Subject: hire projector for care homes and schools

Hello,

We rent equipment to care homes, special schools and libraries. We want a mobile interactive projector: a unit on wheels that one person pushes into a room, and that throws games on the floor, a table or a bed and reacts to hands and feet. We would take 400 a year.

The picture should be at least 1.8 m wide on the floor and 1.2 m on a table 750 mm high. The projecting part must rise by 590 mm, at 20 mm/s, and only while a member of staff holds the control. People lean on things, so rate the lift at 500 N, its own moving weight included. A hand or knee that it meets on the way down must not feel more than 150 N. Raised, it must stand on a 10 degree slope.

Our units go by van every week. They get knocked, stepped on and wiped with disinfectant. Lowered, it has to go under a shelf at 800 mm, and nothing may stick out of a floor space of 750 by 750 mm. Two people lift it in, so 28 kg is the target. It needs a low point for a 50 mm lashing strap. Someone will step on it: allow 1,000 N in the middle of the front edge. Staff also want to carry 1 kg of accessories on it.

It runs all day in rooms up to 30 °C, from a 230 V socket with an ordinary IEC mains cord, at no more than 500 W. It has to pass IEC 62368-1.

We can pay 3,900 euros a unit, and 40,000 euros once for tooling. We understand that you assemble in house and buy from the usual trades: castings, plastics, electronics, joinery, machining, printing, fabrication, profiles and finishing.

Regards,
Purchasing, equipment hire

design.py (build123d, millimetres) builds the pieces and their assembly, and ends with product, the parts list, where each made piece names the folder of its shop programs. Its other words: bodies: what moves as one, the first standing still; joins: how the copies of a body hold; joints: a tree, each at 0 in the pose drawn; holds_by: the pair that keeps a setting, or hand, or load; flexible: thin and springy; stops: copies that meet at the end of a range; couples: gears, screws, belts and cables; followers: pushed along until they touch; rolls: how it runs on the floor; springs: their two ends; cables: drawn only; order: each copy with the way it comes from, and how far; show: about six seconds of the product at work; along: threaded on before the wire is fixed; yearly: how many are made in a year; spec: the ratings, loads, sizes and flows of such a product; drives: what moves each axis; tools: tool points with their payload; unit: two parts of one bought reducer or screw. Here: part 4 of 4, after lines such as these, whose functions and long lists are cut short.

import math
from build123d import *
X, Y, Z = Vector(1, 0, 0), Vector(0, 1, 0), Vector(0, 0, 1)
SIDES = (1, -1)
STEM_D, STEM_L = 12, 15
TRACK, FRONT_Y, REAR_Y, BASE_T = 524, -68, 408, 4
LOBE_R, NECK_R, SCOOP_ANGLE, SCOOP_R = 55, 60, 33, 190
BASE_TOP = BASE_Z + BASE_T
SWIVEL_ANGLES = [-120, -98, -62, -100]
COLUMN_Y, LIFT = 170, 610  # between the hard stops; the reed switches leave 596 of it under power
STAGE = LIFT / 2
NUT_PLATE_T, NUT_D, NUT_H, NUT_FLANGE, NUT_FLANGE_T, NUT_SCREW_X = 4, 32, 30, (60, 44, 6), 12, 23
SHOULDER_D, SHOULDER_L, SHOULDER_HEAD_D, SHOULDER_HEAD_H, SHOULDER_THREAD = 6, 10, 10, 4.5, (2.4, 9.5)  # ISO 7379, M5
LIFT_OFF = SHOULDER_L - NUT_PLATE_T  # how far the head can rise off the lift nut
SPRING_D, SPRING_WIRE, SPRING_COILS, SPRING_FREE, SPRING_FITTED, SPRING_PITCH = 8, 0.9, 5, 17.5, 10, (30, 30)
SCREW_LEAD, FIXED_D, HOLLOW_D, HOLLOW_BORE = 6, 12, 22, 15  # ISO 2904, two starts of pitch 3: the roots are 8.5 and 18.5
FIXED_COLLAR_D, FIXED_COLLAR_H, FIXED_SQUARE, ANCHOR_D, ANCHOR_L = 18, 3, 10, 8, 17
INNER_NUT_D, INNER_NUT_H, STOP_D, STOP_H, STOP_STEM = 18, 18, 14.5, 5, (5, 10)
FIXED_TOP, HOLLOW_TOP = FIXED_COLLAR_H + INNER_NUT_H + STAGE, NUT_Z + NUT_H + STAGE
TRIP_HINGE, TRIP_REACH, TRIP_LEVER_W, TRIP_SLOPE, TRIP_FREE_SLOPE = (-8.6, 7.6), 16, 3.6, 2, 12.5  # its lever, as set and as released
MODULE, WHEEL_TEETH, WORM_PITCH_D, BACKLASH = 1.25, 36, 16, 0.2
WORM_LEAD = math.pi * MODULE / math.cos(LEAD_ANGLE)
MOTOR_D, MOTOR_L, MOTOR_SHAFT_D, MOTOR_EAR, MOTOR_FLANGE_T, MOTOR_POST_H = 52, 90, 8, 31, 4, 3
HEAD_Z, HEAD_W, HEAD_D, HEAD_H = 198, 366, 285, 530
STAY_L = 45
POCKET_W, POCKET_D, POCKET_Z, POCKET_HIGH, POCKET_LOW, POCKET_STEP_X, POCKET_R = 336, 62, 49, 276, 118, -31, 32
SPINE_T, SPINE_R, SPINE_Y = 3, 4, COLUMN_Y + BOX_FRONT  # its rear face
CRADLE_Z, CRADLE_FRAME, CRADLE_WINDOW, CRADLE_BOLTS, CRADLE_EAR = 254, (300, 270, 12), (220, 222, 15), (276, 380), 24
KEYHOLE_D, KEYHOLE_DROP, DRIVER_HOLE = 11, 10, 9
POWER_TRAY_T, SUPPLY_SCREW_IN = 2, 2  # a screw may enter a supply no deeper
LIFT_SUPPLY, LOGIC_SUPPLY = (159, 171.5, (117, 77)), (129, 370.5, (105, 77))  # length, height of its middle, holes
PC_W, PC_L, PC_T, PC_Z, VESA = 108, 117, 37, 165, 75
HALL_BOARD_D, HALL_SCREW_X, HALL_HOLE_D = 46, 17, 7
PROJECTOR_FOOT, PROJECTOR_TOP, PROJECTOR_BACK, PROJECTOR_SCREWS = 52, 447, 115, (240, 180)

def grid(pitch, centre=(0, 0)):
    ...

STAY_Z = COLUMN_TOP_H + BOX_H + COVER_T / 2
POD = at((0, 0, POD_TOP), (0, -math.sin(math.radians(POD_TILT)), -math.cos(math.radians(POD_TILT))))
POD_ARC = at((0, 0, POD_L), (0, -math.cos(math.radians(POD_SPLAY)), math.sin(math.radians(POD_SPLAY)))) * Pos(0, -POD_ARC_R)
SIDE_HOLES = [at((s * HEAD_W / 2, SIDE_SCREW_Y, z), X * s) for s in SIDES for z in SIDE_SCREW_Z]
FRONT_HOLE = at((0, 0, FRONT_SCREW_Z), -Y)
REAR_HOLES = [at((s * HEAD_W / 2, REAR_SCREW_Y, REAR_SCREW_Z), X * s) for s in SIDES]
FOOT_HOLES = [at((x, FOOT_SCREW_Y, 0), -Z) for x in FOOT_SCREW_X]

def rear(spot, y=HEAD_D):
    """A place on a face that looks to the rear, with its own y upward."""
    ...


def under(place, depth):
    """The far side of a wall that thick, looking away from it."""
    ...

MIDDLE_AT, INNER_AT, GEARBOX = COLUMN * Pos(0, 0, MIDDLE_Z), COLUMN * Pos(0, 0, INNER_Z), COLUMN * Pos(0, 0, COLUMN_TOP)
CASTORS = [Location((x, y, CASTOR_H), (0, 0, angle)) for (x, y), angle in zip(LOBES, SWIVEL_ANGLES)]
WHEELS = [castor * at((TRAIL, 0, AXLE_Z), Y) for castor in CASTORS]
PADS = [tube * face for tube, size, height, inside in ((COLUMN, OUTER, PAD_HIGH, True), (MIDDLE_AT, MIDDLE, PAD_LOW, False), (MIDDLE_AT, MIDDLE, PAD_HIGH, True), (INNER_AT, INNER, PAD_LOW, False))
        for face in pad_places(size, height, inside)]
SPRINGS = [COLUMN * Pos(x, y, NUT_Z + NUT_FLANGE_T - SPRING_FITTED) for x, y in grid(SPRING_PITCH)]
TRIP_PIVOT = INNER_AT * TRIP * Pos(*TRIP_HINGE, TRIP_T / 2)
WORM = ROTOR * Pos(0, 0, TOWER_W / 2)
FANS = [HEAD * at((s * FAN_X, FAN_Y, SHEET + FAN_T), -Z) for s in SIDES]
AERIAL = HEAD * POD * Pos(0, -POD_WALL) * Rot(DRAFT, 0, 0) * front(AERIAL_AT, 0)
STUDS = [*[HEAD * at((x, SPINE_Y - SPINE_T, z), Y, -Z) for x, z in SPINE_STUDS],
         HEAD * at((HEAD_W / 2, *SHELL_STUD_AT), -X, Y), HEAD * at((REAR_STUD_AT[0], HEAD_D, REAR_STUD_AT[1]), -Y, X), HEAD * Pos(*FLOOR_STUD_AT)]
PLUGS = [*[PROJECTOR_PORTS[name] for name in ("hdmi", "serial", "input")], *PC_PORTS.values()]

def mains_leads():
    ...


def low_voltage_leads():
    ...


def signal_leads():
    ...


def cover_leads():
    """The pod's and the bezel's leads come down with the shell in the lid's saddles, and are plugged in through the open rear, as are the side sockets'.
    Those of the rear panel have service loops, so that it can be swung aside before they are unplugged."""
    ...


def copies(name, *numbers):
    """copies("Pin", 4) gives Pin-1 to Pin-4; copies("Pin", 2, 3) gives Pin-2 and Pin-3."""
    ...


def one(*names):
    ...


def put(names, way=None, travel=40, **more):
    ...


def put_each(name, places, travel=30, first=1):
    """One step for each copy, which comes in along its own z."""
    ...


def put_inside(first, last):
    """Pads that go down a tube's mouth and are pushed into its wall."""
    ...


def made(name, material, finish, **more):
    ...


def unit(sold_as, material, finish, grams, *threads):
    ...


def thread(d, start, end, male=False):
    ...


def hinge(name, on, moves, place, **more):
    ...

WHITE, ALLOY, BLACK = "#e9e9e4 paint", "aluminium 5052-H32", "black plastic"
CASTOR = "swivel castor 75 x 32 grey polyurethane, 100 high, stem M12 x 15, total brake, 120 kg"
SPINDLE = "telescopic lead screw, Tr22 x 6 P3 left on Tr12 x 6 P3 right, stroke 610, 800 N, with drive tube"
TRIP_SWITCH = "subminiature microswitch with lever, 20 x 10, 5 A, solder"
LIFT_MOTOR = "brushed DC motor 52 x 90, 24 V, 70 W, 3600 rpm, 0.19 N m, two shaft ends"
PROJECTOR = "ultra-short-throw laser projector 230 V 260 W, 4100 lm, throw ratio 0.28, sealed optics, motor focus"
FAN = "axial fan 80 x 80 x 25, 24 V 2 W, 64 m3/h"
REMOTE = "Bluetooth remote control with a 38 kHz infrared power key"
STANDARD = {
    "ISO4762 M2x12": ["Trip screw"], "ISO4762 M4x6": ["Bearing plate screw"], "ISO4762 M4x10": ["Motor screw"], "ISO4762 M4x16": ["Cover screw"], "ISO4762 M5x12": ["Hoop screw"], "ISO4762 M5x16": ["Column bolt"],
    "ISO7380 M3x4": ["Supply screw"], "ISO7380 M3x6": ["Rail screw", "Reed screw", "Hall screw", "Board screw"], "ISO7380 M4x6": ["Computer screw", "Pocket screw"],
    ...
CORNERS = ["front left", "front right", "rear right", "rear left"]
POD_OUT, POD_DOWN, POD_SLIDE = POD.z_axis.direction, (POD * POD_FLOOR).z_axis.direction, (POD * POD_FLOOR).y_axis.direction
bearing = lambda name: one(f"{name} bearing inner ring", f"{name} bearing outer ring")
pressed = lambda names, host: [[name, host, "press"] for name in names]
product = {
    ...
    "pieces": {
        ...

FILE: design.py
        **made("Speaker box", "ABS", BLACK), **made("Remote holder", "PA12", WHITE),
        **made("Control board", "FR4", "green plastic"), **made("Amplifier board", "FR4", "green plastic"), **made("Hall board", "FR4", "green plastic"), **made("Lamp board", "FR4", "green plastic"),
        "Castor swivel": unit(CASTOR, "zinc steel", "zinc steel", 70, thread(STEM_D, (0, 0, 0), (0, 0, STEM_L), male=True)),
        "Castor fork": unit(CASTOR, "zinc steel", "zinc steel", 190), "Castor pedal": unit(CASTOR, "pa6", BLACK, 15),
        "Wheel centre": unit(CASTOR, "pa6", "#23272e plastic", 75), "Tyre": unit(CASTOR, "polyurethane", "#8c8c8a rubber", 60),
        "Fixed screw": unit(SPINDLE, "steel", "steel", 222, thread(ANCHOR_D, (0, 0, 0.5 - BASE_T), (0, 0, -ANCHOR_L), male=True),
                            thread(STOP_STEM[0], (0, 0, FIXED_TOP), (0, 0, FIXED_TOP - STOP_STEM[1] - 2))),
        "Screw stop": unit(SPINDLE, "steel", "steel", 8, thread(STOP_STEM[0], (0, 0, 0), (0, 0, -STOP_STEM[1]), male=True)), "Driver pin": unit(SPINDLE, "spring steel", "blackened steel", 1.4),
        "Inner nut": unit(SPINDLE, "bronze", "bronze", 26), "Hollow screw": unit(SPINDLE, "steel", "steel", 443), "Hexagon driver": unit(SPINDLE, "acetal", "white plastic", 7),
        "Lift nut": unit(SPINDLE, "acetal, brass inserts", "white plastic", 50, *[thread(5, (s * NUT_SCREW_X, 0, NUT_FLANGE_T), (s * NUT_SCREW_X, 0, 0)) for s in SIDES]),
        "Drive tube": unit(SPINDLE, "aluminium, steel journal", "aluminium", 417),
        "Lift nut screw": unit("shoulder screw 6 x 10, M5, ISO 7379, 12.9", "steel", "blackened steel", 6, thread(5, (0, 0, -SHOULDER_THREAD[0]), (0, 0, -SHOULDER_THREAD[1]), male=True)),
        "Trip switch": unit(TRIP_SWITCH, "pbt", BLACK, 1.3), "Trip lever": unit(TRIP_SWITCH, "stainless steel 301", "stainless steel", 0.15), "Trip terminals": unit(TRIP_SWITCH, "brass", "silver-plated", 0.28),
        "Lift motor": unit(LIFT_MOTOR, "steel", "blackened steel", 450, *[thread(3, (s * HALL_SCREW_X, 0, -MOTOR_L - MOTOR_POST_H), (s * HALL_SCREW_X, 0, 4 - MOTOR_L)) for s in SIDES]),
        "Lift motor rotor": unit(LIFT_MOTOR, "steel", "steel", 300),
        "Worm pin": unit("spring pin ISO 8752 3 x 12", "spring steel", "blackened steel", 0.4), "Encoder magnet": unit("ring magnet 18 x 5 x 4, four poles", "ferrite", "black ferrite", 4),
        **{name: {**unit(f"shaft circlip DIN 471 {size}", "spring steel", "blackened steel", grams), "flexible": True} for name, size, grams in (
            ("Circlip", "25 x 1.2", 1.9), ("Shaft circlip", "12 x 1", 0.5), ("Worm circlip", "12 x 1", 0.5))},
        "Keeper washer": unit("large washer ISO 7093 M4", "zinc steel", "zinc steel", 0.8), "Reed switch": unit("reed sensor 23 x 14 x 6, normally closed, 0.25 A", "pbt", BLACK, 4),
        "Stay": unit("hexagon standoff M4 x 45, male and female", "brass", "nickel", 14, thread(4, (0, 0, 0), (0, 0, -8), male=True), thread(4, (0, 0, STAY_L), (0, 0, STAY_L - 10))),
        "Grommet": unit("rubber grommet 30 x 24, 3 mm panel", "rubber", "black rubber", 3), "Isolator": unit("anti-vibration grommet 11 x 5, 3 mm panel", "rubber", "black rubber", 1),
        "Isolator sleeve": unit("flanged spacer 5 x 3.6 x 7", "zinc steel", "zinc steel", 1), "Lid buffer": unit("self-adhesive polyurethane buffer, dia 20, 10 high", "polyurethane", "black rubber", 2.5),
        "Speaker gasket": unit("self-adhesive foam ring 82 x 72 x 6.5", "foam", "black foam", 1),
        **{name: unit("self-adhesive wire saddle 22 x 24", "pa6", "white plastic", 2) for name in ("Wire saddle", "Lid saddle")},
        "Liner": {**unit("grommet strip for a 1.5 mm panel, cut to length", "pa6", "white plastic", 4), "flexible": True},
        "Lid screw": unit("countersunk screw ISO 7046 M3 x 6", "stainless steel 304", "stainless steel", 0.4, thread(3, (0, 0, -1.3), (0, 0, -6), male=True)),
        **{name: unit("serrated flange nut M4, class 8, zinc plated", "steel, class 8", "zinc steel", 1.5, thread(4, (0, 0, 0), (0, 0, 4.6))) for name in ("Earth nut", "Fan nut", "Block nut", "Pod nut")},
        "Earth tag": unit("ring terminal M4, 1.5 mm2", "copper", "tin", 1), "Push-on terminal": unit("insulated push-on terminal 6.3 x 0.8, 1.5 mm2", "brass", "#2446a8 plastic", 1),
        "Fan": unit(FAN, "pbt", BLACK, 44), "Fan rotor": unit(FAN, "pbt", "dark grey plastic", 30),
        "Terminal block": unit("shrouded chassis terminal block, 3 poles of 4 wires, 500 V 32 A", "pa6", "light grey plastic", 25),
        "Projector": unit(PROJECTOR, "pc-abs", "#dfe1e4 plastic", 4600, *[thread(4, (x, SPINE_Y - 2 * SPINE_T, z), (x, SPINE_Y - 2 * SPINE_T - 10, z)) for x, z in grid(PROJECTOR_SCREWS, (0, CRADLE_Z))]),
        "Projector glass": unit(PROJECTOR, "glass", "#14181f plastic", 12),
        "Speaker": unit("3 inch loudspeaker driver with four ears, 4 ohm, 10 W", "steel", "blackened steel", 178),
        **{name: unit(sold_as, "aluminium", "aluminium", grams, *[thread(3, (x, y, 0), (x, y, SUPPLY_SCREW_IN + 1)) for x, y in grid(size[2])]) for name, sold_as, grams, size in (
            ("Lift supply", "enclosed power supply 230 V to 24 V, 150 W, 6.5 A", 480, LIFT_SUPPLY), ("Logic supply", "enclosed power supply 230 V to 12 V, 100 W, 8.5 A", 340, LOGIC_SUPPLY))},
        "Computer": unit("mini computer 12 V 40 W with solid-state disk and Bluetooth, VESA 75", "aluminium", "dark grey paint", 450, *[thread(4, (x, y, 0), (x, y, 7)) for x, y in grid((VESA, VESA))]),
        "Signal plug": unit("moulded plug of a ready-made lead", "pvc", BLACK, 8), "Mains plug": unit("appliance connector 250 V 2.5 A", "pvc", BLACK, 18),
        "Rating label": unit("self-adhesive polyester label 80 x 54", "pet", "#b4b2aa plastic", 1),
        "Mains inlet": unit("IEC appliance inlet C14, 10 A, with fuse T5A, snap-in, 1.5 mm panel", "pa6", BLACK, 17),
        "Mains switch": unit("rectangular rocker switch 31 x 25, 2-pole, 250 V 16 A", "pa6", BLACK, 14), "Lift keypad": unit("up and down keypad, hold to run, snap-in", "abs", BLACK, 15),
        "Stop button": unit("latching stop button with key release, normally closed, 24 V, snap-in", "pa6", "red plastic", 30),
        "USB socket": unit("USB A panel socket, snap-in", "pvc", BLACK, 8), "USB lead": unit("USB charging lead", "pvc", "#8d8f92 plastic", 14),
        "HDMI socket": unit("HDMI panel socket, snap-in", "pvc", BLACK, 10), "Aerial": unit("self-adhesive 2.4 GHz aerial 30 x 10", "polyimide", BLACK, 1),
        "Infrared receiver": unit("infrared remote receiver 38 kHz, 5 V", "epoxy", BLACK, 1), "Camera": unit("USB infrared camera module 32 x 32, wide-angle lens, 5 V 1 W", "fr4", BLACK, 18),
        "Remote": unit(REMOTE, "abs", "white plastic", 90), "Remote keys": unit(REMOTE, "silicone", "#2446a8 plastic", 6),
        **{name: {"bought": sold_as} for sold_as, names in STANDARD.items() for name in names},
    },
    "bodies": {
        "base": one("Base plate"),
        **{f"{corner} fork": [f"Castor fork-{k}", f"Castor pedal-{k}"] for k, corner in enumerate(CORNERS, 1)},
        **{f"{corner} wheel": [f"Wheel centre-{k}", f"Tyre-{k}"] for k, corner in enumerate(CORNERS, 1)},
        "middle": one("Middle tube", "Middle collar", "Limit magnet", "Bearing plate", "Screw bearing outer ring") + copies("Guide pad", 7, 18) + copies("Keeper washer", 2) + copies("Keeper screw", 2)
                  + copies("Bearing plate screw", 4),
        "hollow screw": one("Hollow screw", "Inner nut", "Hexagon driver", "Driver pin", "Screw bearing inner ring", "Circlip"),
        "nut": one("Lift nut") + copies("Lift nut screw", 2) + copies("Relief spring", 4),
        "drive tube": one("Drive tube", "Lower bearing inner ring", "Shaft circlip", "Worm wheel", "Upper bearing inner ring"),
        "worm": one("Lift motor rotor", "Worm", "Worm pin", "Worm bearing inner ring", "Worm circlip", "Tail bearing inner ring", "Encoder magnet"),
        "trip lever": one("Trip lever"), "right fan": ["Fan rotor-1"], "left fan": ["Fan rotor-2"],
        "head": one("Inner tube", "Nut plate", "Gearbox", "Switch rail", "Trip switch", "Trip terminals", "Lower bearing outer ring", "Upper bearing outer ring", "Worm bearing outer ring", "Tail bearing outer ring", "Gearbox cover",
                    "Lift motor", "Hall board", "Spine", "Column guard", "Bottom panel", "Liner", "Front nut", "Terminal block", "Projector", "Projector glass", "Cradle", "Power tray", "Lift supply", "Logic supply",
                    "Computer tray", "Computer", "Control board", "Amplifier board", "Mains plug", "Shell", "Lid", "Rating label", "Mains inlet", "HDMI socket", "Bezel", "Infrared receiver", "Pod", "Pod window",
                    "Camera", "Aerial", "Rear panel", "Stay", "Pocket", "Mains switch", "Lift keypad", "Stop button", "USB lead", "Remote holder", "Remote", "Remote keys") + copies("Guide pad", 19, 24)
                + [copy for count, names in (
                    (2, ("Rail screw", "Reed switch", "Trip screw", "Trip washer", "Trip nut", "Spine dowel", "Brace screw", "Motor screw", "Hall screw", "Fan", "Block screw", "Block nut", "Speaker box", "Speaker", "Grille", "Hand cup",
                         "Lamp board", "Speaker gasket", "Pod screw", "Pod nut", "Holder screw", "Rear nut")),
                    (3, ("Lid buffer", "Lid saddle", "Lid screw", "Lid nut", "Rear screw", "USB socket")), (len(STUDS), ("Earth stud", "Earth tag", "Earth nut")),
                    (4, ("Nut plate screw", "Gearbox screw", "Reed screw", "Cover screw", "Spine bolt", "Grommet", "Bottom screw", "Fan screw", "Fan nut", "Projector screw", "Cradle nut",
                         "Cradle screw", "Computer screw", "Pocket nut", "Pocket screw")),
                    (5, ("Shell screw",)), (6, ("Isolator", "Isolator sleeve", "Isolator screw", "Wire saddle", "Guard nut", "Guard screw")), (7, ("Push-on terminal",)), (len(PLUGS), ("Signal plug",)),
                    (8, ("Spine nut", "Tray standoff", "Speaker screw", "Supply screw", "Board standoff", "Board screw", "Tray screw", "Sensor screw"))) for name in names for copy in copies(name, count)],
    },
    # Synthetic grease for plastic gears fills the worm's chamber, and goes on the lead screws and the hexagon driver.
    "joins": [
        *[[name, "Base plate-1", "weld"] for name in copies("Castor boss", 4) + one("Base hub") + copies("Base rib", 4)],  # MAG fillets, stitched along the ribs
        *[[f"Base rib-{k}", end, "weld"] for k in range(1, 5) for end in ("Base hub-1", f"Castor boss-{k}")],
        ["Lid-1", "Shell-1", "weld"],  # TIG corner seam, dressed flush
        # The pegs' fit only keeps a pad in place for assembly; after that the next tube shuts it in
        *pressed(copies("Guide pad", 6), "Outer tube-1"), *pressed(copies("Guide pad", 7, 18), "Middle tube-1"), *pressed(copies("Guide pad", 19, 24), "Inner tube-1"), ["Limit magnet-1", "Guide pad-13", "press"],
        ["Outer collar-1", "Outer tube-1", "glue"], ["Middle collar-1", "Middle tube-1", "glue"], ["Encoder magnet-1", "Lift motor rotor-1", "glue"],  # epoxy
        ["Tail bearing inner ring-1", "Worm-1", "glue"],  # retaining compound
        *pressed(one("Worm pin", "Worm bearing inner ring"), "Worm-1"), *pressed(one("Lower bearing outer ring") + copies("Spine dowel", 2), "Gearbox-1"),
        ["Upper bearing outer ring-1", "Gearbox cover-1", "press"], ["Circlip-1", "Hollow screw-1", "snap"], ["Shaft circlip-1", "Drive tube-1", "snap"], ["Worm circlip-1", "Worm-1", "snap"],
        # Self-clinching nuts, studs and standoffs flow into their sheet; their teeth aren't drawn
        *pressed(copies("Spine nut", 8) + copies("Guard nut", 6) + copies("Tray standoff", 8) + copies("Earth stud", 5), "Spine-1"), *pressed(copies("Cradle nut", 4), "Cradle-1"),
        *pressed(copies("Board standoff", 8), "Computer tray-1"), ["Earth stud-6", "Shell-1", "press"], *pressed(copies("Rear nut", 2) + copies("Lid nut", 3) + ["Earth stud-7"], "Rear panel-1"),
        *pressed(["Front nut-1", "Earth stud-8"], "Bottom panel-1"), *pressed(copies("Pocket nut", 4), "Pocket-1"),
        *[[name, "Spine-1", "snap"] for name in copies("Grommet", 4) + copies("Isolator", 6)], ["Liner-1", "Bottom panel-1", "snap"],
        # Plugs are held by their contact springs, and pull out by hand
        *pressed(copies("Signal plug", 3) + one("Mains plug"), "Projector-1"), *pressed(copies("Signal plug", 4, 13), "Computer-1"), ["USB lead-1", "USB socket-1", "press"],
        *pressed(copies("Push-on terminal", 3), "Mains inlet-1"), *pressed(copies("Push-on terminal", 4, 7), "Mains switch-1"),
        *[[name, "Shell-1", "glue"] for name in copies("Grille", 2) + copies("Hand cup", 2)], ["Bezel-1", "Lid-1", "glue"],  # structural acrylic
        ["Pod window-1", "Pod-1", "glue"], ["Infrared receiver-1", "Bezel-1", "glue"],  # epoxy
        ["Rating label-1", "Shell-1", "glue"], *[[name, "Column guard-1", "glue"] for name in copies("Wire saddle", 6)],  # self-adhesive, as are the next two lines
        *[[f"Speaker gasket-{k}", f"Speaker-{k}", "glue"] for k in (1, 2)], *[[name, "Lid-1", "glue"] for name in copies("Lid saddle", 3)], ["Aerial-1", "Pod-1", "glue"],
        *[[name, "Spine-1", "glue"] for name in copies("Lid buffer", 2)], ["Lid buffer-3", "Gearbox cover-1", "glue"],
        *[[name, "Shell-1", "snap"] for name in one("Mains inlet", "HDMI socket") + copies("USB socket", 2, 3)], ["Mains switch-1", "Bottom panel-1", "snap"],
        *[[name, "Rear panel-1", "snap"] for name in one("Lift keypad", "Stop button", "USB socket")],
        ["Remote-1", "Remote holder-1", "rests"],
    ],
    "joints": [
        {"name": "lift", "type": "slide", "on": "base", "moves": "nut", "at": list(INNER_AT.position), "axis": [0, 0, 1], "range": [0, LIFT]},
        {"name": "lift-off", "type": "slide", "on": "nut", "moves": "head", "at": list(INNER_AT.position), "axis": [0, 0, 1], "range": [0, LIFT_OFF], "holds_by": "load"},
        hinge("trip lever", "head", "trip lever", TRIP_PIVOT, range=[0, TRIP_FREE_SLOPE - TRIP_SLOPE]),
        {"name": "middle stage", "type": "slide", "on": "base", "moves": "middle", "at": list(MIDDLE_AT.position), "axis": [0, 0, 1], "range": [0, STAGE]},
        hinge("hollow screw", "middle", "hollow screw", MIDDLE_AT), hinge("drive tube", "head", "drive tube", GEARBOX), hinge("worm", "head", "worm", WORM),
        *[hinge(f"{corner} swivel", "base", f"{corner} fork", place) for corner, place in zip(CORNERS, CASTORS)],
        *[hinge(f"{corner} wheel", f"{corner} fork", f"{corner} wheel", place) for corner, place in zip(CORNERS, WHEELS)],
        *[hinge(name, "head", name, place) for name, place in zip(("right fan", "left fan"), FANS)],
    ],
    "stops": [
        {"joint": "lift", "at": 0, "between": one("Lift nut", "Hollow screw")}, {"joint": "lift", "at": LIFT, "between": one("Lift nut", "Hexagon driver")},
        {"joint": "middle stage", "at": 0, "between": one("Inner nut", "Fixed screw")}, {"joint": "middle stage", "at": STAGE, "between": one("Inner nut", "Screw stop")},
        {"joint": "lift-off", "at": 0, "between": one("Nut plate", "Lift nut")}, {"joint": "lift-off", "at": LIFT_OFF, "between": one("Nut plate", "Lift nut screw")},
    ],
    "springs": [{"copy": f"Relief spring-{k}", "from": ["nut", list(place.position)], "to": ["head", list(place.position + Z * SPRING_FITTED)]} for k, place in enumerate(SPRINGS, 1)],
    "followers": [{"joint": "trip lever", "between": one("Trip lever", "Lift nut screw"), "toward": 1}],

    "couples": [
        {"follows": "hollow screw", "drive": "lift", "ratio": 360 / (2 * SCREW_LEAD), "between": one("Hollow screw", "Lift nut"), "unit": True},
        {"follows": "middle stage", "drive": "hollow screw", "ratio": SCREW_LEAD / 360, "between": one("Fixed screw", "Inner nut"), "unit": True},
        {"follows": "drive tube", "drive": "hollow screw", "ratio": 1, "between": one("Drive tube", "Hexagon driver"), "unit": True},
        {"follows": "worm", "drive": "drive tube", "ratio": WHEEL_TEETH, "between": one("Worm", "Worm wheel")},
    ],
    # 0.19 N m through 36 to 1 at 44% is 3.0 N m; the screws ask 2.0 N m for 500 N. The controller's current limit sets the peak, which only lifts.
    # Coming down, the head rests on the lift nut with 58 N more than the springs bear. What it meets lifts it off the nut, and the trip switch opens within 2 mm, at 90 N;
    # near the column, with the pocket empty, the springs keep the force under 150 N for the 4 mm that remain; with 1 kg in the pocket it reaches 157 N, and at a raised corner an estimated 200 N. The up key still works. As a second channel the controller backs off when the Hall pulses slow.
    # Each reed switch opens about 7 mm before its end of the stroke, stays open up to the stop, and homes the Hall count.
    "drives": [{"joint": "lift", "by": one("Lift motor", "Lift motor rotor"), "rated": 500, "peak": 800, "speed": 20, "brake": True}],
    "tools": [{"on": "Pocket-1", "at": [0, HEAD_D + POCKET_D / 2, HEAD_Z + POCKET_Z], "payload_kg": 1}],  # accessories; the column carries nothing else but the head
    # 230 V, 2.2 A: fused inlet, two-pole rocker (the isolator, which cuts every drive), terminal block, then projector and both supplies.
    # Earth goes first to a stud of its own on the spine, and from four more to the terminal block, the shell, the rear panel and the bottom panel.
    # 24 V, 6.5 A from the lift supply: control board; its relays and MOSFET feed the motor (4.5 A, 6.5 A to start), its headers both fans (0.1 A each).
    # The up relay's coil is fed through the top limit's reed switch, the down relay's through the bottom limit's and the trip switch: an open switch, a broken wire or a loose plug stops that way.
    # The stop button cuts the 24 V feed of both coils, and only the staff's key releases it.
    # A relay that drops shorts the motor, and the worm locks itself.
    # 5 V, 1 A from the control board: its controller, Hall board, hold-to-run keypad and infrared receiver, each on its own header. Only the keypad moves the lift.
    # The controller's own USB socket reports the height and the remote's power key to the computer; the other keys reach the computer by Bluetooth, through the aerial in the pod.
    # 12 V, 8.5 A from the logic supply: computer (3.3 A) and amplifier board (1 A), which feeds both speakers and both lamp boards.
    # From the computer: HDMI and serial to the projector, whose motor focus it sets for the height; audio to the amplifier; USB with 5 V to the camera and three sockets.
    # The HDMI socket feeds the projector's second input. The motor rides with the head, so no cable crosses a joint.
    "cables": [*mains_leads(), *low_voltage_leads(), *signal_leads(), *cover_leads()],
    "order": [
        put(one("Base plate")), put(copies("Castor boss", 4) + one("Base hub"), -Z), put(copies("Base rib", 4), -Z), put(one("Hoop"), Z), put(copies("Hoop screw", 2), -Z),
        *[put([f"{name}-{k}" for name in ("Castor swivel", "Castor fork", "Castor pedal", "Wheel centre", "Tyre")], -Z) for k in range(1, 5)],
        {"group": "column", "steps": [
            put(one("Fixed screw", "Screw stop", "Inner nut", "Hollow screw", "Hexagon driver", "Driver pin", "Lift nut", "Drive tube")), put(copies("Relief spring", 4), Z), put(one("Nut plate"), Z, 580),
            put(copies("Lift nut screw", 2), Z),
            {"group": "rail", "steps": [put(one("Switch rail")), put(copies("Reed switch", 2), -Y), put(copies("Reed screw", 4), -Y), put(one("Trip switch", "Trip lever", "Trip terminals"), -Y), put(copies("Trip screw", 2), -Y),
                                        put(copies("Trip washer", 2), Y), put(copies("Trip nut", 2), Y)]},
            put(["@rail"], Z), put(copies("Rail screw", 2), Z), put(one("Inner tube"), Z, 570), put(copies("Nut plate screw", 4), -Z), *put_each("Guide pad", PADS[18:], 10, 19),
            {"group": "bearing plate", "steps": [put(one("Bearing plate")), put(bearing("Screw"), -Z), put(copies("Keeper washer", 2), -Z), put(copies("Keeper screw", 2), -Z)]},
            put(["@bearing plate"], -Z), put(one("Circlip"), -Z, 30),
            {"group": "middle tube", "steps": [put(one("Middle tube")), *put_inside(13, 18), put(one("Limit magnet"), X, 10)]},
            put(["@middle tube"], Z, 600), put(copies("Bearing plate screw", 4)[::2], Y), put(copies("Bearing plate screw", 4)[1::2], -Y), *put_each("Guide pad", PADS[6:12], 10, 7),
            {"group": "outer tube", "steps": [put(one("Outer tube")), *put_inside(1, 6)]},
            put(["@outer tube"], Z, 600), put(one("Outer collar"), Z, 100), put(one("Middle collar"), Z, 100),
            {"group": "gearbox", "steps": [put(one("Gearbox")), put(bearing("Lower"), Z, 60), put(copies("Spine dowel", 2), -Y)]},
            put(["@gearbox"], Z, 70), put(copies("Gearbox screw", 4), Z, 60), put(one("Shaft circlip"), Z), put(one("Worm wheel"), Z),
            {"group": "worm", "steps": [put(one("Worm")), put(one("Worm pin"), WORM.x_axis.direction), put(bearing("Worm"), -X), put(one("Worm circlip"), -X), put(bearing("Tail"), X)]},
            put(["@worm"], -X, 70, lead=WORM_LEAD, at=list(WORM.position)),
            {"group": "motor", "steps": [put(one("Lift motor", "Lift motor rotor")), put(one("Hall board"), -X), put(copies("Hall screw", 2), -X), put(one("Encoder magnet"), -X)]},
            put(["@motor"], -X), put(copies("Motor screw", 2), -X, 20),
            {"group": "cover", "steps": [put(one("Gearbox cover")), put(bearing("Upper"), -Z)]},
            put(["@cover"], Z), put(copies("Cover screw", 4), Z), put(one("Stay"), Y),
            {"group": "spine", "steps": [put(one("Spine")), *put_each("Spine nut", [under(hole, 0) for hole in SIDE_HOLES + FOOT_HOLES], 10), put(copies("Guard nut", 6), -Y),
                                         put(copies("Tray standoff", 8), -Y), put(copies("Earth stud", 5), -Y), put(copies("Earth tag", 5), Y), put(copies("Earth nut", 5), Y),
                                         put(copies("Grommet", 4), -Y), put(copies("Isolator", 6), Z, 15), put(copies("Isolator sleeve", 6), -Z, 15)]},
            put(["@spine"], -Y, 100), put(copies("Spine bolt", 4), -Y), put(copies("Lid buffer", 3), Z),
            put(one("Column guard"), Y, 100), put(copies("Guard screw", 6), Y), put(copies("Brace screw", 2), -Z), put(copies("Wire saddle", 6), Y),
            {"group": "bottom", "steps": [put(one("Bottom panel")), put(one("Front nut"), Y, 10), put(["Earth stud-8"], -Z), put(["Earth tag-8"], Z), put(["Earth nut-8"], Z), put(one("Liner"), Z),
                                          *[put([f"Fan-{k}", f"Fan rotor-{k}"], Z) for k in (1, 2)], put(copies("Fan screw", 4), -Z),
                                          put(copies("Fan nut", 4), Z), put(one("Terminal block"), Z), put(copies("Block screw", 2), -Z), put(copies("Block nut", 2), Z),
                                          put(one("Mains switch"), Y), put(copies("Push-on terminal", 4, 7), -Y, 15)]},
            put(["@bottom"], -Z, 120), put(copies("Bottom screw", 4), -Z)]},
        put(["@column"], Z), put(copies("Column bolt", 4), -Z), put(one("Anchor washer"), -Z), put(one("Anchor nut"), -Z),
        *[step for k in (1, 2) for step in (
            {"group": f"speaker {k}", "steps": [put([f"Speaker box-{k}"]), put([f"Speaker-{k}"], Z, 50), put(copies("Speaker screw", 4 * k - 3, 4 * k), Z), put([f"Speaker gasket-{k}"], Z)]},
            put([f"@speaker {k}"], Z, 60))],
        put(copies("Isolator screw", 6), -Z, 25),
        {"group": "projector", "steps": [
            put(one("Projector", "Projector glass")), {"group": "cradle", "steps": [put(one("Cradle")), put(copies("Cradle nut", 4), -Y)]}, put(["@cradle"], Y),
            put(copies("Projector screw", 4), Y), put(copies("Cradle screw", 4), Y), put(copies("Signal plug", 3) + one("Mains plug"), -Z)]},
        put(["@projector"], path=[[0, 0, KEYHOLE_DROP], [0, -160, 0]]),
        {"group": "power tray", "steps": [put(one("Power tray")), put(one("Lift supply", "Logic supply"), Y), put(copies("Supply screw", 8), -Y)]}, put(["@power tray"], Y, 160),
        {"group": "computer tray", "steps": [
            put(one("Computer tray")), put(copies("Board standoff", 8), -Y), put(one("Computer"), Y), put(copies("Computer screw", 4), -Y), put(one("Control board", "Amplifier board"), Y),
            put(copies("Board screw", 8), Y)]},
        put(["@computer tray"], Y, 160), put(copies("Tray screw", 8), Y),
        put(copies("Signal plug", 4, 8), path=[[0, 0, 10], [0, 140, 0]]), put(copies("Signal plug", 9, 13), path=[[0, 0, -10], [0, 140, 0]]),
        {"group": "shell", "steps": [
            put(one("Shell")), put(one("Lid"), Z), put(["Earth stud-6"], X), put(["Earth tag-6"], -X), put(["Earth nut-6"], -X), put(one("Rating label"), X),
            *[put([f"{name}-{k}"], -X * s) for name in ("Grille", "Hand cup") for k, s in enumerate(SIDES, 1)], put(one("Bezel"), Y), put(one("Infrared receiver"), Y), put(copies("Lid saddle", 3), -Z),
            {"group": "pod", "steps": [put(one("Pod")), put(one("Pod window"), (POD * POD_ARC).y_axis.direction), put(one("Aerial"), path=[list(AERIAL.z_axis.direction * 2), list(-POD_OUT * 40)]),
                                       put(one("Camera") + copies("Lamp board", 2), -POD_OUT, 70), put(copies("Sensor screw", 8), -POD_OUT, 50)]},
            put(["@pod"], POD_SLIDE, 90), put(copies("Pod nut", 2), path=[list(-POD_DOWN * 4), list(-POD_OUT * 40)]), put(copies("Pod screw", 2), POD_DOWN)]},
        put(["@shell"], Z, 560), *put_each("Shell screw", SIDE_HOLES + [FRONT_HOLE]), put(one("Mains inlet"), X), put(copies("Push-on terminal", 3), -X, 15),
        put(one("HDMI socket") + copies("USB socket", 2, 3), -X),
        {"group": "rear", "steps": [
            put(one("Rear panel")), *put_each("Rear nut", [under(hole, 0) for hole in REAR_HOLES], 10), put(copies("Lid nut", 3), -Z, 10),
            put(["Earth stud-7"], Y), put(["Earth tag-7"], -Y), put(["Earth nut-7"], -Y),
            put(one("Lift keypad", "Stop button", "USB socket"), Y), put(one("Remote holder"), Y), put(copies("Holder screw", 2), -Y), put(one("USB lead"), Y),
            {"group": "pocket", "steps": [put(one("Pocket")), put(copies("Pocket nut", 4), Y, 10)]}, put(["@pocket"], -Z, 300), put(copies("Pocket screw", 4), -Y)]},
        put(["@rear"], Y, 60), *put_each("Rear screw", REAR_HOLES + [rear((0, STAY_Z))]), put(copies("Lid screw", 3), Z), put(one("Remote", "Remote keys"), Z, 110),
    ],
    "rolls": {"along": [0, -1, 0], "wheels": [[f"{corner} wheel", f"Tyre-{k}"] for k, corner in enumerate(CORNERS, 1)]},
    "show": [
        {"move": {f"{corner} swivel": -90 - angle for corner, angle in zip(CORNERS, SWIVEL_ANGLES)}, "seconds": 0.7}, {"move": {"roll": -300}, "seconds": 1.3},
        {"move": {"lift": LIFT, "right fan": 1440, "left fan": 1440}, "seconds": 2.2}, {"light": True, "seconds": 1},
        {"move": {"lift": 0}, "seconds": 1.5},
    ],
    "spec": {"grams": 28000, "size": [TRACK + 2 * LOBE_R, None, HEAD_Z + HEAD_H], "volts": 230, "watts": 500,
             "work": [{"drive": "lift", "by": "motor", "out": "lift", "travel": LIFT, "newtons": 180, "rated": 500}],
             "loads": [{"on": "Base plate-1", "newtons": 1000, "way": [0, 0, -1], "at": [0, FRONT_Y + 30, BASE_TOP]}]},  # someone steps on the base
}
